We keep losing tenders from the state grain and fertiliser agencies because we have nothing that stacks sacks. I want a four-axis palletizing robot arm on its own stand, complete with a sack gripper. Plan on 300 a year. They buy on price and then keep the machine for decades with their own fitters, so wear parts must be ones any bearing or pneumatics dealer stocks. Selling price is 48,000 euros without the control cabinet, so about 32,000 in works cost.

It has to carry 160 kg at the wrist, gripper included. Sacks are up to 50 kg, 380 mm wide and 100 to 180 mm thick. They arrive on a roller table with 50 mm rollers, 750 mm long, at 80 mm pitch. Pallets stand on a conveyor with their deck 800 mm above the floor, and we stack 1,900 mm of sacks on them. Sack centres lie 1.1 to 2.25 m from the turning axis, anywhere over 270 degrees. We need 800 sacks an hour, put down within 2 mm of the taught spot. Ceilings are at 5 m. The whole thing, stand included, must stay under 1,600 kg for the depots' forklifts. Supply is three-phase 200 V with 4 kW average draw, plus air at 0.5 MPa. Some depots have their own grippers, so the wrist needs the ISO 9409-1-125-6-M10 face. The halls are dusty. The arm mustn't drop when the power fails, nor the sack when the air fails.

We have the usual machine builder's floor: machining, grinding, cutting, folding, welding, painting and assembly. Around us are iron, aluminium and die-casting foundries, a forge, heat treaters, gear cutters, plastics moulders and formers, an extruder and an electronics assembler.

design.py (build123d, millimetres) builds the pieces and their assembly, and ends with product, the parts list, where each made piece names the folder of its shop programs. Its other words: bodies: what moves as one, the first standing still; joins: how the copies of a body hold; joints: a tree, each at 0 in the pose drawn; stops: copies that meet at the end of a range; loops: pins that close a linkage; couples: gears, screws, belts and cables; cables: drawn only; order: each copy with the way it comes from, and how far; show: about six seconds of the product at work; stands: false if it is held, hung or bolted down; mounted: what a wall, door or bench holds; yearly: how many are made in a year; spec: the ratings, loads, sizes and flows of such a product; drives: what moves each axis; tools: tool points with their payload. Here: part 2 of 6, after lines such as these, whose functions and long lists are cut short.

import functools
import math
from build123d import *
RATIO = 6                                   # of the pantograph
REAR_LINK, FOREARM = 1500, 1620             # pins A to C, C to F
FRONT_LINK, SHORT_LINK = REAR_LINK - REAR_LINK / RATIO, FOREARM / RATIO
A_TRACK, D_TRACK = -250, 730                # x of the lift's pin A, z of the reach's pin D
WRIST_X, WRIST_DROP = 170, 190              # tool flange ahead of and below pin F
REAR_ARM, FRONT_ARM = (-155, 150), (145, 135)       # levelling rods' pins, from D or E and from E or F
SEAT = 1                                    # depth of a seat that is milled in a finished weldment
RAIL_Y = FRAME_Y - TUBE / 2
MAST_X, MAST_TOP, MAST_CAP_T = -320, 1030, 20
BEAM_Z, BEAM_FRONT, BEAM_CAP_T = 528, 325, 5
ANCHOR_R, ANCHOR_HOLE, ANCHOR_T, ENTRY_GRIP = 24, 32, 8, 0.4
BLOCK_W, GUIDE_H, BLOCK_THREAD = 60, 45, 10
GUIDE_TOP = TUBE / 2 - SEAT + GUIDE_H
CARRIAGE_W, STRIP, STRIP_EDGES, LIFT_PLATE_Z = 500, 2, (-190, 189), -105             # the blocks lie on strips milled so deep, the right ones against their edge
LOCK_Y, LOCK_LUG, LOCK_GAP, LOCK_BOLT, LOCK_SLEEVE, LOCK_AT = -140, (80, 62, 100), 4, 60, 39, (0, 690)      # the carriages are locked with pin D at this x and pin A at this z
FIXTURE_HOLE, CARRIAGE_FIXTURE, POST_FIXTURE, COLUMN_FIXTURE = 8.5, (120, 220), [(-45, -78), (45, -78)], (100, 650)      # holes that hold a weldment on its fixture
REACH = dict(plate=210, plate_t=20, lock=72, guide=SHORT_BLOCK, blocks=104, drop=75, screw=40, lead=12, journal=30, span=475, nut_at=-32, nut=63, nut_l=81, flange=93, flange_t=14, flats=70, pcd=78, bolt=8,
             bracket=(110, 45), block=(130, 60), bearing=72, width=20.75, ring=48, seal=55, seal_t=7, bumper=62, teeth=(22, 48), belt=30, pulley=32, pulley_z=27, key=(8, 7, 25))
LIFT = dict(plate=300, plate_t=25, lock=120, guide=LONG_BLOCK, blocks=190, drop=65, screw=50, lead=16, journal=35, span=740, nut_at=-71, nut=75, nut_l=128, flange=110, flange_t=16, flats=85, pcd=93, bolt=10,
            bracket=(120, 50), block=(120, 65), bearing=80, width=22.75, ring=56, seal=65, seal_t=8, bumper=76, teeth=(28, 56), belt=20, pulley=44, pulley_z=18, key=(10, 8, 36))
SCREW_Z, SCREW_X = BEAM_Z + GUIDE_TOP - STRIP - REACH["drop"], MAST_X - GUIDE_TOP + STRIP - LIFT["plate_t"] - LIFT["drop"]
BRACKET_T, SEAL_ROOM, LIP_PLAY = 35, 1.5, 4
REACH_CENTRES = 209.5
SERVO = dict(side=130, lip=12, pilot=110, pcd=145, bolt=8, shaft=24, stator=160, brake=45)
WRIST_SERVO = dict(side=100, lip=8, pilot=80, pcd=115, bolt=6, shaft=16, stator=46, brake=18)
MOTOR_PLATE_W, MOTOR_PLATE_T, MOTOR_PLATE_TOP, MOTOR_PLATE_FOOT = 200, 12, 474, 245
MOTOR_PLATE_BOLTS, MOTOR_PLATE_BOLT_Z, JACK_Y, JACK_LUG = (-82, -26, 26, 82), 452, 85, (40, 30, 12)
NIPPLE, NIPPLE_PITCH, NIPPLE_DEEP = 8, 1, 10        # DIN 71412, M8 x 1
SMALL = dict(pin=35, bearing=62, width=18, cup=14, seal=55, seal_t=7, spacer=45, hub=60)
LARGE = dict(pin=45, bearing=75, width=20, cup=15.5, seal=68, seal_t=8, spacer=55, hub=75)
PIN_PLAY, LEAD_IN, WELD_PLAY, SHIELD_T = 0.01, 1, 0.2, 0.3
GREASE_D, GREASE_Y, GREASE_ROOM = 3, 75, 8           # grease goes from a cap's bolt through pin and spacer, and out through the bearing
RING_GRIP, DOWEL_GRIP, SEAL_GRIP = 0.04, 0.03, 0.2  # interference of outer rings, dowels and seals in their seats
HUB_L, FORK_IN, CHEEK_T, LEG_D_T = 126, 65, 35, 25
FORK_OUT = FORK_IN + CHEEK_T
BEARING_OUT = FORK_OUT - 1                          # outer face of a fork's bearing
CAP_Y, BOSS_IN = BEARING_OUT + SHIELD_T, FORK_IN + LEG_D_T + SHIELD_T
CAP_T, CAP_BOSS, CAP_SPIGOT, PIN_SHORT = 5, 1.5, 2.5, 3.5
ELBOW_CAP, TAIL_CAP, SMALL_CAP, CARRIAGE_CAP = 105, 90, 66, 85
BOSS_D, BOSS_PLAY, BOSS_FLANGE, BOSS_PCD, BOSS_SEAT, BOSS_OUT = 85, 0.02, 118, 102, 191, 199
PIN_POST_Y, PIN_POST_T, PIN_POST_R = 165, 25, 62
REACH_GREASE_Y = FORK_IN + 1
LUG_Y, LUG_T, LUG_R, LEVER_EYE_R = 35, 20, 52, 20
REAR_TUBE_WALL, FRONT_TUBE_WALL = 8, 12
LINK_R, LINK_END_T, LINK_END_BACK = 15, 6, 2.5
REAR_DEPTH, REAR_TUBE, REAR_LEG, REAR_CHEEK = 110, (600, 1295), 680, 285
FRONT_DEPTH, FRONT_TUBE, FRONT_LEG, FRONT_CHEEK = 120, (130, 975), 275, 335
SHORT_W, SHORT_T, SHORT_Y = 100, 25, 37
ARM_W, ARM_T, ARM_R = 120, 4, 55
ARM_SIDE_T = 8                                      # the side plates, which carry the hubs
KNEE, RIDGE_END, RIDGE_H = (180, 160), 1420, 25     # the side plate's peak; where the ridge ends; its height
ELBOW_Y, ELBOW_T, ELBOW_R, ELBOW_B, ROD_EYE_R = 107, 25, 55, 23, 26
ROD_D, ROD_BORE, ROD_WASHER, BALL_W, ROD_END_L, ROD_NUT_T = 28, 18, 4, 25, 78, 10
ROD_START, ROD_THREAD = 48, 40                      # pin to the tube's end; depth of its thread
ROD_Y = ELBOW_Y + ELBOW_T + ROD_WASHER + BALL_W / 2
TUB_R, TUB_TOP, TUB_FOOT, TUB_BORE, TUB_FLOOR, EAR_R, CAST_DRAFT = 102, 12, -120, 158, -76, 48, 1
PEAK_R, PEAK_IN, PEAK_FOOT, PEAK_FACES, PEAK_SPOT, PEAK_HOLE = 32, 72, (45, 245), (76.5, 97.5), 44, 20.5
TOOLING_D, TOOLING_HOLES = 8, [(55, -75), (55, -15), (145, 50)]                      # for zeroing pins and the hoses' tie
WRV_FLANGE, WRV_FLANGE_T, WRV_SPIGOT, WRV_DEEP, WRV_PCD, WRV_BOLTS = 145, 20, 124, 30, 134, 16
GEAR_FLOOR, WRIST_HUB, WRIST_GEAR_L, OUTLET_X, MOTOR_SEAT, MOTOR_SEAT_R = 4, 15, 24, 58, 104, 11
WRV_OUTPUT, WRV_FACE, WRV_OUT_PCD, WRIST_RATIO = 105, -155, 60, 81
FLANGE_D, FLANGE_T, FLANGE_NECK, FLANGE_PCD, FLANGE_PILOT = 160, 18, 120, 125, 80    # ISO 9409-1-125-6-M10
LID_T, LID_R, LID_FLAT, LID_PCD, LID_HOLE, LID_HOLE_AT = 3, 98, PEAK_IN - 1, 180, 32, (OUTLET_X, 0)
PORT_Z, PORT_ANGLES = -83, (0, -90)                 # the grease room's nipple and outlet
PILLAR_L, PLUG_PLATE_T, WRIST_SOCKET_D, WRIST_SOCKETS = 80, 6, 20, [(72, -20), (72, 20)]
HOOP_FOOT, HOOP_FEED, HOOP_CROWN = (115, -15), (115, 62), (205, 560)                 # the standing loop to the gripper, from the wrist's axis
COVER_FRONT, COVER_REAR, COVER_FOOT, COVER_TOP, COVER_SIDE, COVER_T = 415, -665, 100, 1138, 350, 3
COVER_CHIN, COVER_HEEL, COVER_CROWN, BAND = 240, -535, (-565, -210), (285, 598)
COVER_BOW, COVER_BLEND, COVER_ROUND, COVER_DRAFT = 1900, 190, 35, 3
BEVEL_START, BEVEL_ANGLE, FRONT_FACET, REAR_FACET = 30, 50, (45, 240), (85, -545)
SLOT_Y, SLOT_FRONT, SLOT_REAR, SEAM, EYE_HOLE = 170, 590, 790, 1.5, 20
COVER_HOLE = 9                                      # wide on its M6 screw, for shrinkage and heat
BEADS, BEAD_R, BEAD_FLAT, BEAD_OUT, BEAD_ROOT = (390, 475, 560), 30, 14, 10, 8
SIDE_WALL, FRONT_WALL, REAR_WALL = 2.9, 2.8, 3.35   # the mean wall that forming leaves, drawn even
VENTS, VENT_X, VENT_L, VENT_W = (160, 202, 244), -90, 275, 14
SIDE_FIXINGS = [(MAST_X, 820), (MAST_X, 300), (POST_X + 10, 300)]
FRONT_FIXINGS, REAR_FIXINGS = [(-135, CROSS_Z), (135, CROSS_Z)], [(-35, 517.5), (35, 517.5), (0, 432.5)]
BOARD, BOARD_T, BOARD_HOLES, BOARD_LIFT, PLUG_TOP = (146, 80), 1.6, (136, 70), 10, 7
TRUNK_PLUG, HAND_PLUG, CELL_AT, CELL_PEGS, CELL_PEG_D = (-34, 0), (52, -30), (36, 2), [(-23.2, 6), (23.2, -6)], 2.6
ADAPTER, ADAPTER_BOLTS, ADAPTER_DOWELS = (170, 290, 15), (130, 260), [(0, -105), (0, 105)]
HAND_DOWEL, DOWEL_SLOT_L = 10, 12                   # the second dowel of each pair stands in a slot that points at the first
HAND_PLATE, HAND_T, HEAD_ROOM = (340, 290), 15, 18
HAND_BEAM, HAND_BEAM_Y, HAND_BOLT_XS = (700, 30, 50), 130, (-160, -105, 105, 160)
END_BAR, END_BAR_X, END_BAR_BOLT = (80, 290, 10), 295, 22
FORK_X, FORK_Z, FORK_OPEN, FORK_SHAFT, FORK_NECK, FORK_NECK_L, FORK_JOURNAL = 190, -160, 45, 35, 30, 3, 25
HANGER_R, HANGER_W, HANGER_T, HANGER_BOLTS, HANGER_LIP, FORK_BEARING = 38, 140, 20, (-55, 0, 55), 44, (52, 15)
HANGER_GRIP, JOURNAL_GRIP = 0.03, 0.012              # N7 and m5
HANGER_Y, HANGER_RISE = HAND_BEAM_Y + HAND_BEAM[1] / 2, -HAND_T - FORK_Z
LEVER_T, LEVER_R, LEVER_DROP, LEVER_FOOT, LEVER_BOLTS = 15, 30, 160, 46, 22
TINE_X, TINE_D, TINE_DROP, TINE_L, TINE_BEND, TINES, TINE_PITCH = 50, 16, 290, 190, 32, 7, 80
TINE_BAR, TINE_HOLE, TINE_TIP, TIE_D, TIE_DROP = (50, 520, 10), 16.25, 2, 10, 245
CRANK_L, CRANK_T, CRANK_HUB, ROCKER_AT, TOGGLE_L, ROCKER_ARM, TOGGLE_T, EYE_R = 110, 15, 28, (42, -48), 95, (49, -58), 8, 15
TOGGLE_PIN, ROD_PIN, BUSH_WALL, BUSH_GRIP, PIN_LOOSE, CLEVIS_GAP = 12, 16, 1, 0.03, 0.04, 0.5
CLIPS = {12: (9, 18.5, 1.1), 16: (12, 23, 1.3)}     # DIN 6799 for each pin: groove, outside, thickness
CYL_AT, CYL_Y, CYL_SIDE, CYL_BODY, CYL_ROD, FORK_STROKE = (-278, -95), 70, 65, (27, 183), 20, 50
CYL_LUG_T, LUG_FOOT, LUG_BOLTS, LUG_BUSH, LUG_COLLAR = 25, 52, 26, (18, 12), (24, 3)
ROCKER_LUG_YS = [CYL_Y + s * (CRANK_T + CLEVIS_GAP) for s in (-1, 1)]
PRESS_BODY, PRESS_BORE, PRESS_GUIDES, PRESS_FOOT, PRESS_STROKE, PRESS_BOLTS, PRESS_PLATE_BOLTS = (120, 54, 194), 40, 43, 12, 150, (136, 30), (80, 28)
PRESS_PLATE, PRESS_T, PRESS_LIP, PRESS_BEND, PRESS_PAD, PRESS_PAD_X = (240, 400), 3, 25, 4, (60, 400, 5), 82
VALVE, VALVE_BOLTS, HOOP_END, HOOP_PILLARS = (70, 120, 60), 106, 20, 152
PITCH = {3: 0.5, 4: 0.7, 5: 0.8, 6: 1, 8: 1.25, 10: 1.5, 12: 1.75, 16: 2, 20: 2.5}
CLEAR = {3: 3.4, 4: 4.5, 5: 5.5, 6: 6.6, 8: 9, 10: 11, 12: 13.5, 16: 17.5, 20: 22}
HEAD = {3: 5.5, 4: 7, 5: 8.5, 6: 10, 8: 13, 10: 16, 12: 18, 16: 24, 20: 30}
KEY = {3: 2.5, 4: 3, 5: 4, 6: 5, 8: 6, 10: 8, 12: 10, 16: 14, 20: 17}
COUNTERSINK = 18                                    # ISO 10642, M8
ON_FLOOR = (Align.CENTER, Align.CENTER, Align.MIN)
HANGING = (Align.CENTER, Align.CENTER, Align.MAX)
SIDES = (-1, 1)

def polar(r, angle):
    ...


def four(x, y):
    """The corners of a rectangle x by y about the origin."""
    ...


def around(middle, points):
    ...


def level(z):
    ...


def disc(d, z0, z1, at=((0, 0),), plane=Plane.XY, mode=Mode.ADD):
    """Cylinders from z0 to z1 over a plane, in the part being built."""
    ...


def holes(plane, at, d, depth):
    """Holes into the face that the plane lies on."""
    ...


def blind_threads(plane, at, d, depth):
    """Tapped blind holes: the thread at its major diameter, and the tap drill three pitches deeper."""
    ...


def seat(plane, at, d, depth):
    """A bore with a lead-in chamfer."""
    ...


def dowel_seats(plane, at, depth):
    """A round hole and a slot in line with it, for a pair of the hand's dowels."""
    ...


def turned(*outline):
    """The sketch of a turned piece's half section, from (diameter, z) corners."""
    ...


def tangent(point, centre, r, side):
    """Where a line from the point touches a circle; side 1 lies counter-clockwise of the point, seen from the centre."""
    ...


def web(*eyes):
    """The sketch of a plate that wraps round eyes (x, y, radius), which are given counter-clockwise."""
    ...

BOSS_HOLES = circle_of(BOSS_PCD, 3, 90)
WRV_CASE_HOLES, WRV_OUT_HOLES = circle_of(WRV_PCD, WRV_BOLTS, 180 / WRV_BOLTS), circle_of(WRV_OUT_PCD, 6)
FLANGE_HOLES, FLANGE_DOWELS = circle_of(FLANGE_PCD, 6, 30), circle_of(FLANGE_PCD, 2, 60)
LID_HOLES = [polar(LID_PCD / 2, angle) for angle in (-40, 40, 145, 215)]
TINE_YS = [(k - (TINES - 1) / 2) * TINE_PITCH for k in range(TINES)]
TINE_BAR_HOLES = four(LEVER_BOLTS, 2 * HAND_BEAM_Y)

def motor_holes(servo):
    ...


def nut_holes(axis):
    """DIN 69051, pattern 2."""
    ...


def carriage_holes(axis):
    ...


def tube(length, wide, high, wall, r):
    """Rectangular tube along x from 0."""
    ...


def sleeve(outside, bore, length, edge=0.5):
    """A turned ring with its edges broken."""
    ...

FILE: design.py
def make_motor_plate():
    """About the reach motor's axis; the slots let the jack screws tension the belt."""
    motor_z = SCREW_Z - REACH_CENTRES
    with BuildPart() as plate:
        with BuildSketch() as outline:
            with Locations((0, (MOTOR_PLATE_TOP + MOTOR_PLATE_FOOT) / 2 - motor_z)):
                RectangleRounded(MOTOR_PLATE_W, MOTOR_PLATE_TOP - MOTOR_PLATE_FOOT, 6)
            Circle(SERVO["pilot"] / 2 + 0.25, mode=Mode.SUBTRACT)
            with Locations(*[(y, MOTOR_PLATE_BOLT_Z - motor_z) for y in MOTOR_PLATE_BOLTS]):
                SlotCenterToCenter(10, CLEAR[10], rotation=90, mode=Mode.SUBTRACT)
        extrude(amount=MOTOR_PLATE_T)
        holes(level(MOTOR_PLATE_T), motor_holes(SERVO), SERVO["bolt"], MOTOR_PLATE_T)
    return plate.part


# ======== Carriages
def carriage_plate(axis):
    """z = 0 lies on the guide blocks; their two strips are milled in the welded carriage."""
    with BuildPart() as plate:
        with BuildSketch(level(-STRIP)):
            RectangleRounded(axis["plate"], CARRIAGE_W, 8)
        extrude(amount=axis["plate_t"])
        with Locations(*[(0, edge + s * BLOCK_W, 0) for s, edge in zip(SIDES, STRIP_EDGES)]):
            Box(axis["plate"], 2 * BLOCK_W, STRIP, align=HANGING, mode=Mode.SUBTRACT)
        holes(level(axis["plate_t"] - STRIP), carriage_holes(axis), CLEAR[8], axis["plate_t"])
        holes(level(axis["plate_t"] - STRIP), four(*CARRIAGE_FIXTURE), FIXTURE_HOLE, axis["plate_t"])
        holes(level(axis["plate_t"] - STRIP), [(axis["lock"], LOCK_Y)], 20, axis["plate_t"])
    return plate.part


def make_reach_plate():
    return carriage_plate(REACH)


def make_lift_plate():
    return carriage_plate(LIFT)


def nut_bracket(axis):
    wide, beyond = axis["bracket"]
    with BuildPart() as bracket:
        with Locations((0, (axis["drop"] - beyond) / 2)):
            Box(wide, axis["drop"] + beyond, BRACKET_T, align=HANGING)
        seat(Plane.XY, [(0, 0)], axis["nut"], BRACKET_T)
        holes(Plane.XY, nut_holes(axis), axis["bolt"], BRACKET_T)
    return bracket.part


def make_nut_bracket():
    return nut_bracket(REACH)


def make_lift_bracket():
    return nut_bracket(LIFT)


PIN_POST_FOOT = BEAM_Z + GUIDE_TOP - STRIP + REACH["plate_t"] - D_TRACK
PIN_POST_EYES = (-PIN_POST_R - 20, PIN_POST_FOOT, 0), (PIN_POST_R + 20, PIN_POST_FOOT, 0), (0, 0, PIN_POST_R)


def make_pin_post():
    """The right post; its boss is screwed to a spot face, and places pivot D sideways."""
    top = level(PIN_POST_T)
    with BuildPart() as post:
        extrude(web(*PIN_POST_EYES), PIN_POST_T)
        holes(top, [(0, 0)], BOSS_FLANGE + 2, SEAT)
        seat(top.offset(-SEAT), [(0, 0)], BOSS_D, PIN_POST_T)
        holes(top, BOSS_HOLES, 8, PIN_POST_T)
        holes(top, POST_FIXTURE, FIXTURE_HOLE, PIN_POST_T)
    return post.part


def make_lever_post():
    """The left post, whose arm carries the foot of the rear levelling rod. Its boss floats, and takes up the bearings' tolerances."""
    with BuildPart() as post:
        extrude(web(*PIN_POST_EYES), PIN_POST_T)
        extrude(web((0, 0, PIN_POST_R - 4), (*REAR_ARM, LEVER_EYE_R)), PIN_POST_T)
        seat(level(PIN_POST_T), [(0, 0)], BOSS_D, PIN_POST_T)
        holes(level(PIN_POST_T), [REAR_ARM], 20, PIN_POST_T)
        holes(level(PIN_POST_T), POST_FIXTURE, FIXTURE_HOLE, PIN_POST_T)
    return post.part


def make_pin_boss():
    """Slides through its post and over pin D, and passes the cap's clamp on to the cones."""
    length, neck, bore, nose, shank = BOSS_OUT - BOSS_IN, BOSS_SEAT - BOSS_IN, LARGE["pin"], LARGE["spacer"], BOSS_D - BOSS_PLAY
    with BuildPart() as boss:
        revolve(turned((bore + 2, 0), (nose - 1, 0), (nose, 0.5), (nose, 2), (shank - 2, 2), (shank, 3), (shank, neck), (BOSS_FLANGE, neck), (BOSS_FLANGE, length - 1),
                       (BOSS_FLANGE - 2, length), (bore + 2, length), (bore, length - 1), (bore, 1)), Axis.Z)
        holes(level(length), BOSS_HOLES, CLEAR[8], length - neck)
    return boss.part


def make_lift_lug():
    back, half = MAST_X - GUIDE_TOP + STRIP - A_TRACK, LIFT["plate"] / 2
    with BuildPart() as lug:
        extrude(web((back, LIFT_PLATE_Z + half - 10, 0), (back, LIFT_PLATE_Z - half + 50, 0), (0, 0, LUG_R)), LUG_T)
        holes(level(LUG_T), [(0, 0)], LARGE["hub"] + WELD_PLAY, LUG_T)
    return lug.part


# ======== Pivots: the caps clamp pin, hub, spacers and bearing cones into one; the cups sit in the fork
def make_small_hub():
    return sleeve(SMALL["hub"], SMALL["pin"], HUB_L, LEAD_IN)


def make_large_hub():
    return sleeve(LARGE["hub"], LARGE["pin"], HUB_L, LEAD_IN)


def pin(size, right, left, outlet=GREASE_Y, bolt=12):
    """Between caps that lie so far right and left; it stops short, so that they bear on the cones. Grease leaves it at y = outlet on each side."""
    length = right + left - 2 * PIN_SHORT
    outlets = [right - PIN_SHORT + s * outlet for s in SIDES]
    with BuildPart() as bar:
        disc(size["pin"] - PIN_PLAY, 0, length)
        chamfer(bar.edges().filter_by(GeomType.CIRCLE), LEAD_IN)
        for end, depth in ((Plane.YX, outlets[0]), (level(length), length - outlets[1])):
            blind_threads(end, [(0, 0)], bolt, 1.5 * bolt)
            holes(end, [(0, 0)], bolt - PITCH[bolt], depth + GREASE_D)
        holes(Plane.YZ.offset(size["pin"] / 2), [(0, z) for z in outlets], GREASE_D, size["pin"] / 2)
    return bar.part


def make_small_pin():
    return pin(SMALL, BEARING_OUT, BEARING_OUT)


def make_lift_pin():
    return pin(LARGE, BEARING_OUT, BEARING_OUT)


def make_elbow_pin():
    return pin(LARGE, BEARING_OUT, ELBOW_Y + ELBOW_T)


def make_reach_pin():
    return pin(LARGE, BOSS_OUT, BOSS_OUT, REACH_GREASE_Y, 16)


def spacer(size, length):
    """Its bore is relieved over the pin's grease outlet, so that it needs no clocking."""
    # Each is faced to its pivot's measured stack, which sets the bearings' preload; drawn at its nominal length
    bore, outside, step = size["pin"] + 0.1, size["spacer"], max(2, length - GREASE_ROOM)
    with BuildPart() as ring:
        revolve(turned((bore, 0.5), (bore + 1, 0), (outside - 1, 0), (outside, 0.5), (outside, length - 0.5), (outside - 1, length), (bore + 3, length), (bore + 2, length - 0.5),
                       (bore + 2, step), (bore, step)), Axis.Z)
        holes(Plane.YZ.offset(outside / 2), [(0, length - GREASE_ROOM / 2)], GREASE_D, outside / 2)
    return ring.part


def make_small_spacer():
    return spacer(SMALL, BEARING_OUT - SMALL["width"] - HUB_L / 2)


def make_large_spacer():
    return spacer(LARGE, BEARING_OUT - LARGE["width"] - HUB_L / 2)


def make_leg_spacer():
    return spacer(LARGE, FORK_IN + LEG_D_T - LARGE["width"] - SHORT_Y - SHORT_T)


def make_centre_spacer():
    return sleeve(LARGE["spacer"], LARGE["pin"] + 0.1, 2 * (SHORT_Y + SHORT_T - LARGE["width"]))


def make_elbow_spacer():
    return sleeve(LARGE["spacer"], LARGE["pin"] + 0.1, ELBOW_Y + ELBOW_T - ELBOW_B - CAP_Y)


def pivot_cap(size, d, bolt=12):
    """Its bolt is tightened to 16 kN (M12, 40 N m) or 35 kN (M16, 110 N m)."""
    spigot, top = size["pin"] - 0.1, CAP_BOSS + CAP_T
    with BuildPart() as cap:
        revolve(turned((CLEAR[bolt], -CAP_SPIGOT), (spigot - 1, -CAP_SPIGOT), (spigot, 0.5 - CAP_SPIGOT), (spigot, 0), (size["spacer"], 0), (size["spacer"], CAP_BOSS),
                       (d, CAP_BOSS), (d, top - 1.5), (d - 3, top), (CLEAR[bolt], top)), Axis.Z)
    return cap.part


def make_elbow_cap():
    return pivot_cap(LARGE, ELBOW_CAP)


def make_carriage_cap():
    return pivot_cap(LARGE, CARRIAGE_CAP)


def make_reach_cap():
    return pivot_cap(LARGE, CARRIAGE_CAP, 16)


def make_tail_cap():
    return pivot_cap(SMALL, TAIL_CAP)


def make_small_cap():
    return pivot_cap(SMALL, SMALL_CAP)


# ======== Links: flat-bar cheeks welded to the flanks of a box tube, and bored in line afterwards
def cheek(length, depth, thickness, bores, sunk=1):
    """Round about its first pin, bevelled at its far end; z points out of the fork. bores: (x, pivot size)."""
    with BuildPart() as bar:
        with BuildSketch():
            Circle(depth / 2)
            Rectangle(length, depth, align=(Align.MIN, Align.CENTER))
        extrude(amount=thickness)
        split(bisect_by=Plane((length, 0, 0), z_dir=(1, 0, 1)), keep=Keep.BOTTOM)
        for x, size in bores:
            seat(level(thickness), [(x, 0)], size["bearing"] - RING_GRIP, size["width"] + sunk)
            holes(level(thickness), [(x, 0)], size["seal"], thickness)
    return bar.part


def make_rear_leg():
    return cheek(REAR_LEG, REAR_DEPTH, CHEEK_T, [(0, LARGE), (REAR_LINK / RATIO, SMALL)])


def make_rear_cheek():
    return cheek(REAR_CHEEK, REAR_DEPTH, CHEEK_T, [(0, SMALL)])


def make_front_leg():
    return cheek(FRONT_LEG, FRONT_DEPTH, LEG_D_T, [(0, LARGE)], sunk=0)


def make_front_cheek():
    return cheek(FRONT_CHEEK, FRONT_DEPTH, CHEEK_T, [(0, LARGE)])


def make_rear_tube():
    return tube(REAR_TUBE[1] - REAR_TUBE[0], 2 * FORK_IN, REAR_DEPTH, REAR_TUBE_WALL, LINK_R)


def make_front_tube():
    """Its foot is mitred to clear the short link; x = 0 is the middle of the mitre."""
    with BuildPart() as link:
        with Locations((-FRONT_DEPTH, 0, 0)):
            add(tube(FRONT_TUBE[1] - FRONT_TUBE[0] + FRONT_DEPTH, 2 * FORK_IN, FRONT_DEPTH, FRONT_TUBE_WALL, LINK_R))
        split(bisect_by=Plane((0, 0, 0), z_dir=(1, 0, -1)), keep=Keep.TOP)
    return link.part


def tube_end(depth):
    """Closes a link's tube; it stands back all round for the weld."""
    with BuildPart() as end:
        with BuildSketch():
            RectangleRounded(depth - 2 * LINK_END_BACK, 2 * (FORK_IN - LINK_END_BACK), LINK_R)
            Circle(3, mode=Mode.SUBTRACT)  # vent
        extrude(amount=LINK_END_T)
    return end.part


def make_rear_end():
    return tube_end(REAR_DEPTH)


def make_front_end():
    return tube_end(FRONT_DEPTH)


def make_mitre_end():
    return tube_end(round(FRONT_DEPTH * math.sqrt(2)) - 3)


def make_short_plate():
    """From pin D to pin B."""
    with BuildPart() as plate:
        extrude(web((0, 0, SHORT_W / 2), (SHORT_LINK, 0, SHORT_W / 2)), SHORT_T)
        seat(level(SHORT_T), [(0, 0)], LARGE["bearing"] - RING_GRIP, LARGE["width"])
        holes(level(SHORT_T), [(0, 0)], LARGE["seal"], SHORT_T)
        holes(level(SHORT_T), [(SHORT_LINK, 0)], SMALL["hub"] + WELD_PLAY, SHORT_T)
    return plate.part


# ======== Forearm: a box welded from two side plates and 4 mm sheet, x from pin C to pin F
TAIL_START = tangent(KNEE, (0, 0), ARM_R, 1)
TAIL_SLOPE = math.degrees(math.atan2(KNEE[1] - TAIL_START[1], KNEE[0] - TAIL_START[0]))
RIDGE_SLOPE = math.degrees(math.atan2(KNEE[1] - ARM_R, RIDGE_END - KNEE[0]))
RIDGE_L = math.dist(KNEE, (RIDGE_END, ARM_R))
RIDGE_BEND = 5                                      # inside radius
RIDGE_FOOT = ARM_T * math.sqrt(0.5)                 # height of the flange's outer edge over the side plate
RIDGE_TOP = ARM_W / 2 - RIDGE_H + RIDGE_FOOT        # half width of the top, to the sharp corner
RIDGE_RAKE = 1 / math.tan(math.radians(TAIL_SLOPE + RIDGE_SLOPE))


def make_arm_side():
    with BuildPart() as side:
        with BuildSketch():
            with BuildLine():
                Polyline(TAIL_START, KNEE, (RIDGE_END, ARM_R), (FOREARM, ARM_R))
                ThreePointArc((FOREARM, ARM_R), (FOREARM + ARM_R, 0), (FOREARM, -ARM_R))
                Line((FOREARM, -ARM_R), (0, -ARM_R))
                ThreePointArc((0, -ARM_R), (-ARM_R, 0), TAIL_START)
            make_face()
        extrude(amount=ARM_SIDE_T, dir=(0, 0, 1))
        holes(level(ARM_SIDE_T), [(0, 0), (FOREARM, 0)], SMALL["hub"] + WELD_PLAY, ARM_SIDE_T)
        holes(level(ARM_SIDE_T), [(SHORT_LINK, 0)], LARGE["hub"] + WELD_PLAY, ARM_SIDE_T)
    return side.part


def make_arm_ring():
    with BuildPart() as ring:
        disc(2 * ARM_R, 0, ARM_W - 2 * ARM_SIDE_T)
        holes(level(ARM_W), [(0, 0)], 2 * (ARM_R - ARM_T), ARM_W)
    return ring.part


def make_arm_belly():
    with BuildPart() as belly:
        Box(FOREARM, ARM_W, ARM_T, align=(Align.MIN, Align.CENTER, Align.MIN))
        holes(level(ARM_T), [(FOREARM - 100, 0)], 6, ARM_T)  # vent
    return belly.part


def make_arm_nose():
    with BuildPart() as nose:
        Box(FOREARM - RIDGE_END - 2 * ARM_T, ARM_W, ARM_T, align=(Align.MAX, Align.CENTER, Align.MIN))
    return nose.part


def make_arm_ridge():
    """The folded top, z = 0 on the side plates' edges. Its rear end is raked to lie under the tail plate."""
    knuckle = (RIDGE_BEND + ARM_T) * math.tan(math.radians(22.5))
    flange = (RIDGE_H - RIDGE_FOOT) * math.sqrt(2) - knuckle
    start = RIDGE_H * RIDGE_RAKE
    with BuildPart() as ridge:
        with BuildSketch(Plane.YZ.offset(start)):
            with BuildLine() as outside:
                FilletPolyline((-ARM_W / 2, RIDGE_FOOT), (-RIDGE_TOP, RIDGE_H), (RIDGE_TOP, RIDGE_H), (ARM_W / 2, RIDGE_FOOT), radius=RIDGE_BEND + ARM_T)
                inner = RIDGE_TOP - ARM_T * math.tan(math.radians(22.5))
                FilletPolyline((RIDGE_FOOT - ARM_W / 2, 0), (-inner, RIDGE_H - ARM_T), (inner, RIDGE_H - ARM_T), (ARM_W / 2 - RIDGE_FOOT, 0), radius=RIDGE_BEND)
                for s in SIDES:
                    Line((s * ARM_W / 2, RIDGE_FOOT), (s * (ARM_W / 2 - RIDGE_FOOT), 0))
            make_face()
        extrude(amount=RIDGE_L - start, dir=(1, 0, 0))
        for s in SIDES:
            edge = Vector(0, s * ARM_W / 2, RIDGE_FOOT)
            root = edge + Vector(0, -s, 1).normalized() * flange
            with BuildSketch(Plane(edge, x_dir=(1, 0, 0), z_dir=(0, s, 1))):
                Polygon((RIDGE_FOOT * RIDGE_RAKE, 0), (start, 0), (start, -s * flange), (root.Z * RIDGE_RAKE, -s * flange), align=None)
            extrude(amount=ARM_T, dir=(0, -s, -1))
    return ridge.part


def make_arm_tail():
    """Lies on the tail's slope and closes the ridge's raked end."""
    length = math.dist(TAIL_START, KNEE)
    shoulder, peak = (length + height * math.hypot(1, RIDGE_RAKE) for height in (RIDGE_FOOT, RIDGE_H))
    with BuildPart() as tail:
        with BuildSketch():
            Polygon((0, -ARM_W / 2), (shoulder, -ARM_W / 2), (peak, -RIDGE_TOP), (peak, RIDGE_TOP), (shoulder, ARM_W / 2), (0, ARM_W / 2), align=None)
        extrude(amount=ARM_T)
    return tail.part


def make_ridge_end():
    with BuildPart() as end:
        with BuildSketch():
            Polygon((-ARM_W / 2, 0.5), (ARM_W / 2, 0.5), (ARM_W / 2, RIDGE_FOOT), (RIDGE_TOP, RIDGE_H), (-RIDGE_TOP, RIDGE_H), (-ARM_W / 2, RIDGE_FOOT), align=None)
        extrude(amount=ARM_T)
    return end.part


# ======== Levelling linkage
def make_elbow_plate():
    """z points away from the forearm, and so y points down."""
    rear, front = (REAR_ARM[0], -REAR_ARM[1]), (FRONT_ARM[0], -FRONT_ARM[1])
    with BuildPart() as plate:
        extrude(web((0, 0, ELBOW_R), (*rear, ROD_EYE_R), (*front, ROD_EYE_R)), ELBOW_T)
        seat(level(ELBOW_T), [(0, 0)], LARGE["bearing"] - RING_GRIP, ELBOW_B)
        holes(level(ELBOW_T), [(0, 0)], LARGE["seal"], ELBOW_T)
        holes(level(ELBOW_T), [rear, front], 20, ELBOW_T)
    return plate.part


def level_rod(centres):
    """Tube tapped M20 x 1.5 for the rod ends."""
    length = centres - 2 * ROD_START
    with BuildPart() as rod:
        disc(ROD_D, 0, length)
        holes(level(length), [(0, 0)], ROD_BORE, length)
        for end in (level(length), Plane.YX):
            holes(end, [(0, 0)], 20, ROD_THREAD)
            holes(end, [(0, 0)], 18.5, ROD_THREAD + 5)
    return rod.part


def make_rear_rod():
    return level_rod(FRONT_LINK)


def make_front_rod():
    return level_rod(FOREARM - SHORT_LINK)


def make_rod_washer():
    return sleeve(28, 20.2, ROD_WASHER)


def make_rod_spacer():
    length = ROD_Y - BALL_W / 2 - PEAK_FACES[1]
    with BuildPart() as cone:
        revolve(turned((20.2, 0.5), (21.2, 0), (39, 0), (40, 0.5), (40, length - 14), (28, length - 4), (28, length - 0.5), (27, length), (21.2, length), (20.2, length - 0.5)), Axis.Z)
    return cone.part


# ======== Wrist, about pin F
def wrist_blank(stock=0):
    """The housing as cast, parted at the height of pin F, without its core."""
    rear = WRIST_X - TUB_R
    with BuildSketch() as plan:
        with Locations((WRIST_X, 0)):
            Circle(TUB_R)
            Rectangle(WRIST_X + 2 * EAR_R, 2 * TUB_R, align=(Align.MAX, Align.CENTER))
        with Locations((rear - 100, 0)):
            RectangleRounded(200, 2 * FORK_IN, 12, mode=Mode.SUBTRACT)
    with BuildSketch(Plane.XZ) as side:
        Circle(EAR_R)
        heel, neck = (rear, TUB_FOOT), (rear, TUB_TOP)
        Polygon(tangent(heel, (0, 0), EAR_R, -1), heel, (rear + 3, TUB_FOOT - stock), (2 * WRIST_X, TUB_FOOT - stock), (2 * WRIST_X, TUB_TOP), neck,
                tangent(neck, (0, 0), EAR_R, 1), align=None)
    with BuildPart() as walls:
        extrude(plan.sketch, 2 * WRIST_X, taper=CAST_DRAFT)
    with BuildPart() as peak:
        extrude(Plane.XZ.offset(-PEAK_IN) * web((PEAK_FOOT[0], 0, 0), (PEAK_FOOT[1], 0, 0), (*FRONT_ARM, PEAK_R)), TUB_R, dir=(0, 1, 0))
        add(walls.part, mode=Mode.INTERSECT)
        split(bisect_by=Plane((0, PEAK_IN, 0), z_dir=(0, *polar(1, -CAST_DRAFT))), keep=Keep.TOP)
    with BuildPart() as blank:
        add(walls.part)
        mirror(about=Plane.XY)
        extrude(side.sketch, 2 * TUB_R, both=True, mode=Mode.INTERSECT)
        add(peak.part)
    return blank.part


def wrist_pocket(above=0):
    """The cored room for the motor."""
    floor, lean = TUB_FLOOR + 3, math.tan(math.radians(CAST_DRAFT))
    with BuildPart() as pocket:
        with Locations((WRIST_X, 0, floor)):
            Cone(TUB_BORE / 2 - (TUB_TOP - floor) * lean, TUB_BORE / 2 + above * lean, TUB_TOP - floor + above, align=ON_FLOOR)
        fillet(pocket.edges().sort_by(Axis.Z)[0], 3)
    return pocket.part


def wrist_port(angle):
    """Where a grease way enters the housing; it runs in between the reducer and the motor."""
    way = polar(1, angle)
    return Plane((WRIST_X + TUB_R * way[0], TUB_R * way[1], PORT_Z), z_dir=(*way, 0))


def make_wrist_housing():
    axis = [(WRIST_X, 0)]
    foot = Plane((WRIST_X, 0, TUB_FOOT), x_dir=(1, 0, 0), z_dir=(0, 0, -1))
    with BuildPart() as housing:
        add(wrist_blank())
        add(wrist_pocket(), mode=Mode.SUBTRACT)
        with BuildSketch(level(TUB_FLOOR)):
            with Locations(*axis):
                RectangleRounded(MOTOR_SEAT, MOTOR_SEAT, MOTOR_SEAT_R)
        extrude(amount=4, mode=Mode.SUBTRACT)
        holes(level(TUB_FLOOR), axis, WRIST_SERVO["pilot"], 30)
        holes(level(TUB_FLOOR), around(axis[0], motor_holes(WRIST_SERVO)), WRIST_SERVO["bolt"], 20)
        seat(foot, [(0, 0)], WRV_SPIGOT, WRV_DEEP + 1)
        blind_threads(foot, WRV_CASE_HOLES, 6, 18)
        holes(foot, WRV_CASE_HOLES[::4], 6 - PITCH[6], TUB_FLOOR - TUB_FOOT + 5)
        disc(TOOLING_D, -TUB_R, TUB_R, TOOLING_HOLES, Plane.XZ, Mode.SUBTRACT)
        blind_threads(level(TUB_TOP), around(axis[0], LID_HOLES), 5, 12)
        for angle in PORT_ANGLES:
            holes(wrist_port(angle), [(0, 0)], NIPPLE, NIPPLE_DEEP + 2)
            holes(wrist_port(angle), [(0, 0)], NIPPLE - NIPPLE_PITCH, TUB_R - WRIST_SERVO["pilot"] / 2 + 2)
        for s in SIDES:
            face = Plane((0, s * FORK_OUT, 0), x_dir=(1, 0, 0), z_dir=(0, s, 0))
            disc(SMALL_CAP + 6, 0, 5, plane=face, mode=Mode.SUBTRACT)
            seat(face, [(0, 0)], SMALL["bearing"] - RING_GRIP, SMALL["width"] + 1)
            holes(face, [(0, 0)], SMALL["seal"], CHEEK_T + 1)
        for y, s in zip(PEAK_FACES, SIDES):
            face = Plane((FRONT_ARM[0], y, FRONT_ARM[1]), z_dir=(0, s, 0))
            disc(PEAK_SPOT, 0, 5, plane=face, mode=Mode.SUBTRACT)
        holes(face, [(0, 0)], PEAK_HOLE, 30)
    return housing.part


def make_wrist_lid():
    with BuildPart() as lid:
        with BuildSketch():
            Circle(LID_R)
            with Locations((0, LID_FLAT)):
                Rectangle(2 * LID_R, LID_R, align=(Align.CENTER, Align.MIN), mode=Mode.SUBTRACT)  # along the peak
        extrude(amount=LID_T)
        holes(level(LID_T), LID_HOLES, CLEAR[5], LID_T)
        holes(level(LID_T), [LID_HOLE_AT], LID_HOLE, LID_T)
    return lid.part


def make_plug_plate():
    """On two pillars over the wrist's lid, about the wrist's axis: the motor's two sockets, and the bushes that hold the gripper's leads and their standing loop."""
    top = level(PLUG_PLATE_T)
    with BuildPart() as plate:
        extrude(web((*LID_HOLES[0], 14), (*HOOP_FOOT, ANCHOR_R), (*HOOP_FEED, ANCHOR_R), (*LID_HOLES[1], 14)), PLUG_PLATE_T)
        holes(top, LID_HOLES[:2], CLEAR[5], PLUG_PLATE_T)
        holes(top, WRIST_SOCKETS, WRIST_SOCKET_D, PLUG_PLATE_T)
        holes(top, [HOOP_FOOT, HOOP_FEED], ANCHOR_HOLE, PLUG_PLATE_T)
    return plate.part


def make_tool_flange():
    """z = 0 is the tool face."""
    height = WRV_FACE + WRIST_DROP
    with BuildPart() as flange:
        revolve(turned((FLANGE_PILOT + 2, 0), (FLANGE_D - 2, 0), (FLANGE_D, 1), (FLANGE_D, FLANGE_T - 1), (FLANGE_D - 2, FLANGE_T), (FLANGE_NECK - 12, FLANGE_T),
                       (FLANGE_NECK - 12, height - 1), (FLANGE_NECK - 14, height), (32, height), (30, height - 1), (30, 10), (FLANGE_PILOT, 10), (FLANGE_PILOT, 1)), Axis.Z)
        holes(level(height), WRV_OUT_HOLES, CLEAR[8], height - 10)
        holes(level(FLANGE_T), FLANGE_HOLES, 10, FLANGE_T)
        dowel_seats(level(FLANGE_T), FLANGE_DOWELS, FLANGE_T)
    return flange.part


# ======== Covers, vacuum-formed. The side shells lie with the robot's side view in x and y, and z out from the slot's edge
COVER_LEAD, COVER_LEAN = 70, math.tan(math.radians(COVER_DRAFT))      # the sheet is formed this much deeper, and trimmed


def grown(core, radius):
    """A convex core grown by a radius, which rounds every edge."""
    return offset(core, radius, kind=Kind.ARC)


def cover_crown(inset):
    """The side view's back, top and bowed front, run on down past the band."""
    brow, nape = Vector(COVER_FRONT, BAND[1] + 15), Vector(COVER_REAR, BAND[1])
    back, peak = Vector(COVER_CROWN[0], COVER_TOP), Vector(COVER_CROWN[1], COVER_TOP)
    with BuildSketch() as crown:
        with BuildLine():
            bow = RadiusArc(peak, brow, COVER_BOW)
            Polyline(peak, back, nape + (nape - back) * 2, brow + (bow % 1) * 1400, brow)
        make_face()
        fillet(crown.vertices().group_by(Axis.Y)[-1], COVER_BLEND)
        offset(amount=-inset, kind=Kind.INTERSECTION)
    return crown.face() if crown.face().normal_at().Z > 0 else -crown.face()


def cover_hull(inset):
    """The side view's upright band and chamfered foot, run on up past the top."""
    with BuildSketch() as hull:
        Polygon((COVER_REAR, 2 * COVER_TOP), (COVER_REAR, BAND[0]), (COVER_HEEL, COVER_FOOT), (COVER_CHIN, COVER_FOOT), (COVER_FRONT, BAND[0]), (COVER_FRONT, 2 * COVER_TOP), align=None)
        offset(amount=-inset, kind=Kind.INTERSECTION)
    return hull.face() if hull.face().normal_at().Z > 0 else -hull.face()


def cover_core():
    """The shell's body, less its edge radius."""
    depth = COVER_SIDE - SLOT_Y - COVER_ROUND
    crown, hull = (Pos(0, 0, -COVER_LEAD) * outline(COVER_ROUND - COVER_LEAD * COVER_LEAN) for outline in (cover_crown, cover_hull))
    with BuildPart() as body:
        extrude(crown, COVER_LEAD + BEVEL_START, taper=COVER_DRAFT)
        extrude(body.faces().sort_by(Axis.Z)[-1], depth - BEVEL_START, taper=BEVEL_ANGLE)
        extrude(hull, COVER_LEAD + depth + 1, taper=COVER_DRAFT, mode=Mode.INTERSECT)
        for x, (drop, end) in ((COVER_FRONT - COVER_ROUND, FRONT_FACET), (COVER_REAR + COVER_ROUND, REAR_FACET)):
            split(bisect_by=Plane((end, 0, depth), z_dir=(math.copysign(drop, x), 0, abs(x - end))), keep=Keep.BOTTOM)
    return body.part.solid()


def belt_core(z0, z1, proud, sunk):
    """A belt round the shell, less its edge radius: proud of the side and the back, and sunk into the front."""
    high = COVER_SIDE - SLOT_Y + proud - BEAD_R
    front, rear = COVER_FRONT - BEAD_R - sunk, COVER_REAR + BEAD_R - proud
    nose, heel = high - FRONT_FACET[0] - 3, high - REAR_FACET[0] - 5
    with BuildPart() as belt:
        with BuildSketch(Plane.XZ.offset(-z1)):
            Polygon((rear - COVER_LEAD * COVER_LEAN, -COVER_LEAD), (front + COVER_LEAD * COVER_LEAN, -COVER_LEAD), (front - nose * COVER_LEAN, nose), (FRONT_FACET[1], high),
                    (REAR_FACET[1] - proud / 2, high), (rear + heel * COVER_LEAN, heel), align=None)
        extrude(amount=z1 - z0, dir=(0, -1, 0))
    return belt.part.solid()


def creases(solid):
    """The sharp edges, but for those round the open rim."""
    beside = {}
    for face in solid.faces():
        for edge in face.edges():
            beside.setdefault(edge, []).append(face.normal_at(edge @ 0.5))
    return [edge for edge, normals in beside.items() if normals[0].get_angle(normals[-1]) > 1.5 and (edge @ 0.5).Z > 1 - COVER_LEAD]


@functools.cache
def cover_skin(wall=0):
    """All that lies inside the right shell's outer face, or with a wall inside its inner face."""
    bodies = [grown(cover_core(), COVER_ROUND - wall), grown(belt_core(BEADS[0], BEADS[-1], -3, 14), BEAD_R - wall)]
    bodies += [grown(belt_core(z - BEAD_FLAT / 2, z + BEAD_FLAT / 2, BEAD_OUT, 4), BEAD_R - wall) for z in BEADS]
    with BuildPart() as skin:
        for body in bodies:
            add(body)
        split(bisect_by=level(-COVER_LEAD), keep=Keep.TOP)
        fillet(creases(skin.solid()), BEAD_ROOT + wall)
    return skin.part


@functools.cache
def make_right_cover():
    outside, inside = cover_skin(COVER_T - SIDE_WALL), cover_skin(COVER_T)
    face = level(COVER_SIDE - SLOT_Y + 1)
    with BuildPart() as shell:
        add(outside)
        split(bisect_by=Plane.XY, keep=Keep.TOP)
        add(inside, mode=Mode.SUBTRACT)
        with BuildSketch(face):
            with Locations(*[(VENT_X, z) for z in VENTS]):
                SlotOverall(VENT_L, VENT_W)
        extrude(amount=-10, mode=Mode.SUBTRACT)
        holes(face, SIDE_FIXINGS, COVER_HOLE, 10)
        holes(Plane((MAST_X, COVER_TOP, RAIL_Y - SLOT_Y), z_dir=(0, 1, 0)), [(0, 0)], EYE_HOLE, 50)  # over the mast's lifting eye
    return shell.part


def make_left_cover():
    right = make_right_cover()
    with BuildPart() as shell:
        add(right)
        mirror(about=Plane.YZ, mode=Mode.REPLACE)
    return shell.part


def cover_middle(wall=0, half=SLOT_Y - SEAM):
    """The cover's section at the slot, drawn out across it. It lies as the robot does."""
    with BuildSketch() as section:
        add(cover_crown(COVER_ROUND))
        add(cover_hull(COVER_ROUND), mode=Mode.INTERSECT)
        offset(amount=COVER_ROUND - wall)
        with Locations(*[(COVER_REAR + BEAD_R - BEAD_OUT + 50, z) for z in BEADS]):
            RectangleRounded(100 + 2 * (BEAD_R - wall), BEAD_FLAT + 2 * (BEAD_R - wall), BEAD_R - wall)
    with BuildPart() as middle:
        extrude(Plane.XZ * section.sketch, half, both=True)
    return middle.part

def cover_panel(way, edge, top, wall, fixings):
    """The front (way 1) or rear (-1) panel between the shells, from x = edge outward and up to the slot."""
    outside, inside = cover_middle(COVER_T - wall), cover_middle(COVER_T, SLOT_Y)
    with BuildPart() as panel:
        add(outside)
        add(inside, mode=Mode.SUBTRACT)
        split(bisect_by=level(top), keep=Keep.BOTTOM)
        split(bisect_by=Plane((edge, 0, 0), z_dir=(way, 0, 0)), keep=Keep.TOP)
        face = COVER_FRONT if way > 0 else COVER_REAR
        disc(COVER_HOLE, face - 5, face + 5, fixings, Plane.YZ, Mode.SUBTRACT)
    return panel.part


def make_front_panel():
    return cover_panel(1, COVER_CHIN + 12, SLOT_FRONT, FRONT_WALL, FRONT_FIXINGS)


def make_rear_panel():
    return cover_panel(-1, COVER_HEEL - 12, SLOT_REAR, REAR_WALL, REAR_FIXINGS)


def make_junction_board():
    with BuildPart() as board:
        with BuildSketch():
            RectangleRounded(*BOARD, 3)
        extrude(amount=BOARD_T)
        holes(level(BOARD_T), four(*BOARD_HOLES), 3.2, BOARD_T)
        holes(level(BOARD_T), around(CELL_AT, CELL_PEGS), CELL_PEG_D, BOARD_T)
    return board.part


# ======== Gripper
HAND_BEAM_BOLTS = [(x, s * HAND_BEAM_Y) for x in HAND_BOLT_XS for s in SIDES]
ROCKER_LUG_HOLES = [(s * (ROCKER_AT[0] + k * LUG_BOLTS / 2), s * y) for s in (1, -1) for y in ROCKER_LUG_YS for k in SIDES]
CYL_LUG_HOLES = [(-CYL_AT[0] - END_BAR_X + k * LUG_BOLTS / 2, -CYL_Y) for k in SIDES]
END_BAR_HOLES, PILLAR_HOLES = four(2 * END_BAR_BOLT, 2 * HAND_BEAM_Y), [(HOOP_END, s * HOOP_PILLARS / 2) for s in SIDES]
HANGER_HOLES = [(x, HANGER_RISE - HAND_BEAM[2] / 2) for x in HANGER_BOLTS]


def make_adapter_plate():
    """Stays on the tool flange; the finished gripper is screwed to it from above."""
    top = level(ADAPTER[2])
    with BuildPart() as plate:
        with BuildSketch():
            RectangleRounded(*ADAPTER[:2], 12)
        extrude(amount=ADAPTER[2])
        holes(top, FLANGE_HOLES, CLEAR[10], ADAPTER[2])
        holes(top, FLANGE_DOWELS + ADAPTER_DOWELS, HAND_DOWEL - DOWEL_GRIP, ADAPTER[2])
        holes(top, four(*ADAPTER_BOLTS), CLEAR[12], ADAPTER[2])
    return plate.part


def make_hand_plate():
    with BuildPart() as plate:
        with BuildSketch():
            RectangleRounded(*HAND_PLATE, 12)
        extrude(amount=HAND_T)
        top = level(HAND_T)
        holes(top, FLANGE_HOLES, HEAD_ROOM, HAND_T)
        dowel_seats(top, ADAPTER_DOWELS, HAND_T)
        holes(top, four(*ADAPTER_BOLTS), CLEAR[12], HAND_T)
        holes(top, HAND_BEAM_BOLTS, CLEAR[8], HAND_T)
        holes(top, four(*PRESS_BOLTS), 8, HAND_T)
        with Locations(*[(x, y, HAND_T) for x, y in ROCKER_LUG_HOLES]):
            CounterSinkHole(CLEAR[8] / 2, COUNTERSINK / 2, HAND_T, 90)
    return plate.part


def make_hand_beam():
    with BuildPart() as beam:
        Box(*HAND_BEAM, align=HANGING)
        blind_threads(Plane.XY, [(x, 0) for x in HAND_BOLT_XS] + [(s * END_BAR_X + k * END_BAR_BOLT, 0) for s in SIDES for k in SIDES], 8, 18)
        blind_threads(Plane.XY, [(s * ADAPTER_BOLTS[0] / 2, 0) for s in SIDES], 12, 28)
        holes(Plane.XZ.offset(HAND_BEAM[1] / 2), [(s * FORK_X + x, -HAND_BEAM[2] / 2) for s in SIDES for x in HANGER_BOLTS], 12, HAND_BEAM[1])
    return beam.part


def make_end_bar():
    with BuildPart() as bar:
        Box(*END_BAR, align=ON_FLOOR)
        holes(level(END_BAR[2]), END_BAR_HOLES + CYL_LUG_HOLES, CLEAR[8], END_BAR[2])
        holes(level(END_BAR[2]), [(0, s * VALVE_BOLTS / 2) for s in SIDES] + PILLAR_HOLES, 5, END_BAR[2])
    return bar.part


def make_hose_bracket():
    """Holds the standing loop's end over the valve block."""
    with BuildPart() as bracket:
        extrude(web((0, -HOOP_PILLARS / 2, 10), (0, 0, ANCHOR_R)), PLUG_PLATE_T)
        mirror(about=Plane.XZ)
        holes(level(PLUG_PLATE_T), [(0, s * HOOP_PILLARS / 2) for s in SIDES], CLEAR[5], PLUG_PLATE_T)
        holes(level(PLUG_PLATE_T), [(0, 0)], ANCHOR_HOLE, PLUG_PLATE_T)
    return bracket.part


def make_hanger():
    """About the fork's shaft; the bearing's seat faces the beam."""
    beam = HANGER_RISE - HAND_BEAM[2]
    with BuildPart() as hanger:
        extrude(web((0, 0, HANGER_R), *[(s * HANGER_W / 2, y, 0) for s, y in ((1, beam), (1, HANGER_RISE), (-1, HANGER_RISE), (-1, beam))]), HANGER_T)
        seat(level(HANGER_T), [(0, 0)], FORK_BEARING[0] - HANGER_GRIP, FORK_BEARING[1])
        holes(level(HANGER_T), [(0, 0)], HANGER_LIP, HANGER_T)
        holes(level(HANGER_T), HANGER_HOLES, CLEAR[12], HANGER_T)
    return hanger.part


def make_fork_shaft():
    end, journal, neck = HANGER_Y + FORK_BEARING[1] + 1, FORK_JOURNAL + JOURNAL_GRIP, HANGER_Y - FORK_NECK_L
    half = [(FORK_SHAFT, neck), (FORK_NECK, neck), (FORK_NECK, HANGER_Y), (journal, HANGER_Y), (journal, end - 1), (journal - 2, end), (0, end)]
    with BuildPart() as shaft:
        revolve(turned(*[(d, -z) for d, z in half[::-1]], *half), Axis.Z)
    return shaft.part


def make_fork_lever():
    """As it hangs with the fork shut; x points out of the gripper."""
    outer, inner = polar(LEVER_R, 65), polar(LEVER_R, 235)
    heel, toe = (TINE_X - LEVER_FOOT / 2, -LEVER_DROP), (TINE_X + LEVER_FOOT / 2, -LEVER_DROP)
    with BuildPart() as lever:
        with BuildSketch():
            with BuildLine():
                RadiusArc(toe, outer, -135)
                ThreePointArc(outer, (-LEVER_R, 0), inner)
                RadiusArc(inner, heel, 125)
                Line(heel, toe)
            make_face()
        extrude(amount=LEVER_T, dir=(0, 0, 1))
        holes(level(LEVER_T), [(0, 0)], FORK_SHAFT + WELD_PLAY, LEVER_T)
        blind_threads(Plane.XZ.offset(LEVER_DROP), [(TINE_X + s * LEVER_BOLTS / 2, LEVER_T / 2) for s in SIDES], 8, 18)
    return lever.part


def make_fork_crank():
    with BuildPart() as crank:
        extrude(web((0, 0, CRANK_HUB), (0, CRANK_L, EYE_R)), CRANK_T)
        holes(level(CRANK_T), [(0, 0)], FORK_SHAFT + WELD_PLAY, CRANK_T)
        holes(level(CRANK_T), [(0, CRANK_L)], TOGGLE_PIN + 2 * BUSH_WALL, CRANK_T)
    return crank.part


def make_rocker():
    """From its pivot to the toggle's knee; the piston pushes on the arm below."""
    with BuildPart() as rocker:
        extrude(web((0, 0, EYE_R), (*polar(*ROCKER_ARM), EYE_R + 1), (TOGGLE_L, 0, EYE_R)), CRANK_T)
        holes(level(CRANK_T), [(0, 0), (TOGGLE_L, 0)], TOGGLE_PIN + 2 * BUSH_WALL, CRANK_T)
        holes(level(CRANK_T), [polar(*ROCKER_ARM)], ROD_PIN + 2 * BUSH_WALL, CRANK_T)
    return rocker.part


def make_toggle_link():
    with BuildPart() as link:
        extrude(web((0, 0, EYE_R), (TOGGLE_L, 0, EYE_R)), TOGGLE_T)
        holes(level(TOGGLE_T), [(0, 0), (TOGGLE_L, 0)], TOGGLE_PIN, TOGGLE_T)
    return link.part


def lug(z, thickness, bore):
    """About a pin at that height; its foot is screwed up against the hand plate or an end bar."""
    rise = -HAND_T - z
    with BuildPart() as eye:
        extrude(web((0, 0, EYE_R), (LUG_FOOT / 2, rise, 0), (-LUG_FOOT / 2, rise, 0)), thickness)
        holes(level(thickness), [(0, 0)], bore, thickness)
        blind_threads(Plane((0, rise, thickness / 2), x_dir=(1, 0, 0), z_dir=(0, 1, 0)), [(s * LUG_BOLTS / 2, 0) for s in SIDES], 8, min(17, rise - 20))
    return eye.part


def make_rocker_lug():
    return lug(ROCKER_AT[1], CRANK_T, TOGGLE_PIN)


def make_cylinder_lug():
    return lug(CYL_AT[1], CYL_LUG_T, LUG_BUSH[0])


def make_tine_bar():
    with BuildPart() as bar:
        Box(*TINE_BAR, align=ON_FLOOR)
        holes(level(TINE_BAR[2]), [(0, y) for y in TINE_YS], TINE_HOLE, TINE_BAR[2])
        holes(level(TINE_BAR[2]), TINE_BAR_HOLES, CLEAR[8], TINE_BAR[2])
    return bar.part


def make_tine():
    drop = TINE_DROP - LEVER_DROP
    with BuildPart() as tine:
        with BuildLine():
            FilletPolyline((0, 0, 0), (0, 0, -drop), (-TINE_L, 0, -drop), radius=TINE_BEND)
        with BuildSketch():
            Circle(TINE_D / 2)
        sweep()
        chamfer(tine.faces().filter_by(GeomType.PLANE).edges(), TINE_TIP)
    return tine.part


def make_tie_rod():
    with BuildPart() as rod:
        Cylinder(TIE_D / 2, TINE_BAR[1] - 20)
    return rod.part


def make_press_plate():
    wide = PRESS_PLATE[0] / 2
    with BuildPart() as plate:
        with BuildSketch(Plane.XZ) as section:
            with BuildLine():
                FilletPolyline((-wide, PRESS_LIP), (-wide, 0), (wide, 0), (wide, PRESS_LIP), radius=PRESS_BEND + PRESS_T)
                FilletPolyline((PRESS_T - wide, PRESS_LIP), (PRESS_T - wide, PRESS_T), (wide - PRESS_T, PRESS_T), (wide - PRESS_T, PRESS_LIP), radius=PRESS_BEND)
                for s in SIDES:
                    Line((s * wide, PRESS_LIP), (s * (wide - PRESS_T), PRESS_LIP))
            make_face()
        extrude(amount=PRESS_PLATE[1] / 2, both=True)
        holes(level(PRESS_T), four(*PRESS_PLATE_BOLTS), CLEAR[6], PRESS_T)
    return plate.part


# ======== Bought parts, to their catalogue sizes
def socket(z, across, depth):
    with BuildSketch(level(z - depth)) as hexagon:
        RegularPolygon(across / 2, 6, major_radius=False)
    return hexagon.sketch


@functools.cache
def make_cap_screw(d, length, head=None):
    """ISO 4762; with a lower head, DIN 7984."""
    head = head or d
    with BuildPart() as screw:
        revolve(turned((0, -length), (d - 1.2, -length), (d, 0.6 - length), (d, 0), (HEAD[d], 0), (HEAD[d], 0.9 * head), (HEAD[d] - 0.2 * head, head), (0, head)), Axis.Z)
        extrude(socket(head, KEY[d] if head == d else KEY[d] - d // 6, 0.55 * head), head, mode=Mode.SUBTRACT)
    return screw.part


@functools.cache
def make_button_screw(length):
    """ISO 7380, M6."""
    with BuildPart() as screw:
        revolve(turned((0, -length), (4.8, -length), (6, 0.6 - length), (6, 0), (10.5, 0), (10.5, 0.5), (9.5, 1.3), (7.5, 2.4), (4.8, 3.3), (0, 3.3)), Axis.Z)
        extrude(socket(3.3, 4, 2), 3, mode=Mode.SUBTRACT)
    return screw.part


@functools.cache
def make_hex_bolt(d, length, across, head):
    with BuildPart() as bolt:
        extrude(socket(0, across, 0), head)
        disc(d, -length, 0)
    return bolt.part


def make_countersunk_screw(length):
    """ISO 10642, M8."""
    with BuildPart() as screw:
        revolve(turned((0, -length), (6.4, -length), (8, 0.8 - length), (8, -4.96), (17.92, 0), (0, 0)), Axis.Z)
        extrude(socket(0, 5, 3), 3, mode=Mode.SUBTRACT)
    return screw.part


@functools.cache
def make_nipple():
    """DIN 71412 A; its taper thread stands 1 mm out of the hole."""
    with BuildPart() as nipple:
        revolve(turned((0, -5), (NIPPLE, -5), (NIPPLE, 1), (6.5, 1), (6.5, 4), (4.5, 5.5), (6.5, 8), (5, 10.5), (0, 10.5)), Axis.Z)
        extrude(socket(1, 9, 0), 3)
    return nipple.part


def make_grease_plug():
    """DIN 906."""
    with BuildPart() as plug:
        disc(NIPPLE, -8, 0)
        extrude(socket(0, 4, 4), 4, mode=Mode.SUBTRACT)
    return plug.part


def make_grease_bolt(d, length, across, head):
    """A hexagon bolt that is drilled through, with a nipple in its head."""
    with BuildPart() as bolt:
        add(make_hex_bolt(d, length, across, head))
        with Locations((0, 0, head - 1)):
            add(make_nipple())
        holes(level(head), [(0, 0)], GREASE_D, length + head)
    return bolt.part


def make_pillar():
    """A hexagon standoff, M5 male and female."""
    with BuildPart() as pillar:
        extrude(socket(0, 10, 0), PILLAR_L)
        disc(5, -10, 0)
        holes(level(PILLAR_L), [(0, 0)], 5, 12)
    return pillar.part


def make_clevis_pin(d, grip):
    """Plain and hardened, with a head at z = 0 and a clip's groove beyond its grip."""
    (groove, _, clip), shank, end = CLIPS[d], d - PIN_LOOSE, -grip - 0.2
    with BuildPart() as bar:
        revolve(turned((0, 4), (d + 4, 4), (d + 6, 3), (d + 6, 0), (shank, 0), (shank, end), (groove, end), (groove, end - clip - 0.05), (shank, end - clip - 0.05),
                       (shank, end - clip - 2), (shank - 2, end - clip - 3), (0, end - clip - 3)), Axis.Z)
    return bar.part


def make_clip(d):
    """DIN 6799; it opens toward +x."""
    groove, outside, thickness = CLIPS[d]
    with BuildPart() as clip:
        add(make_ring(outside, groove, thickness))
        Box(outside, 0.85 * groove, thickness, align=(Align.MIN, Align.CENTER, Align.MIN), mode=Mode.SUBTRACT)
    return clip.part


def make_bush(d):
    """ISO 3547, lined with PTFE."""
    return make_ring(d + 2 * BUSH_WALL + BUSH_GRIP, d, CRANK_T)


def make_lug_bush():
    """ISO 2795, with its collar at z = 0."""
    with BuildPart() as bush:
        disc(LUG_BUSH[0] + BUSH_GRIP, -LUG_BUSH[1], 0)
        disc(LUG_COLLAR[0], 0, LUG_COLLAR[1])
        holes(level(LUG_COLLAR[1]), [(0, 0)], TOGGLE_PIN, CYL_LUG_T)
    return bush.part


def make_pad(size):
    with BuildPart() as pad:
        Box(*size, align=ON_FLOOR)
    return pad.part
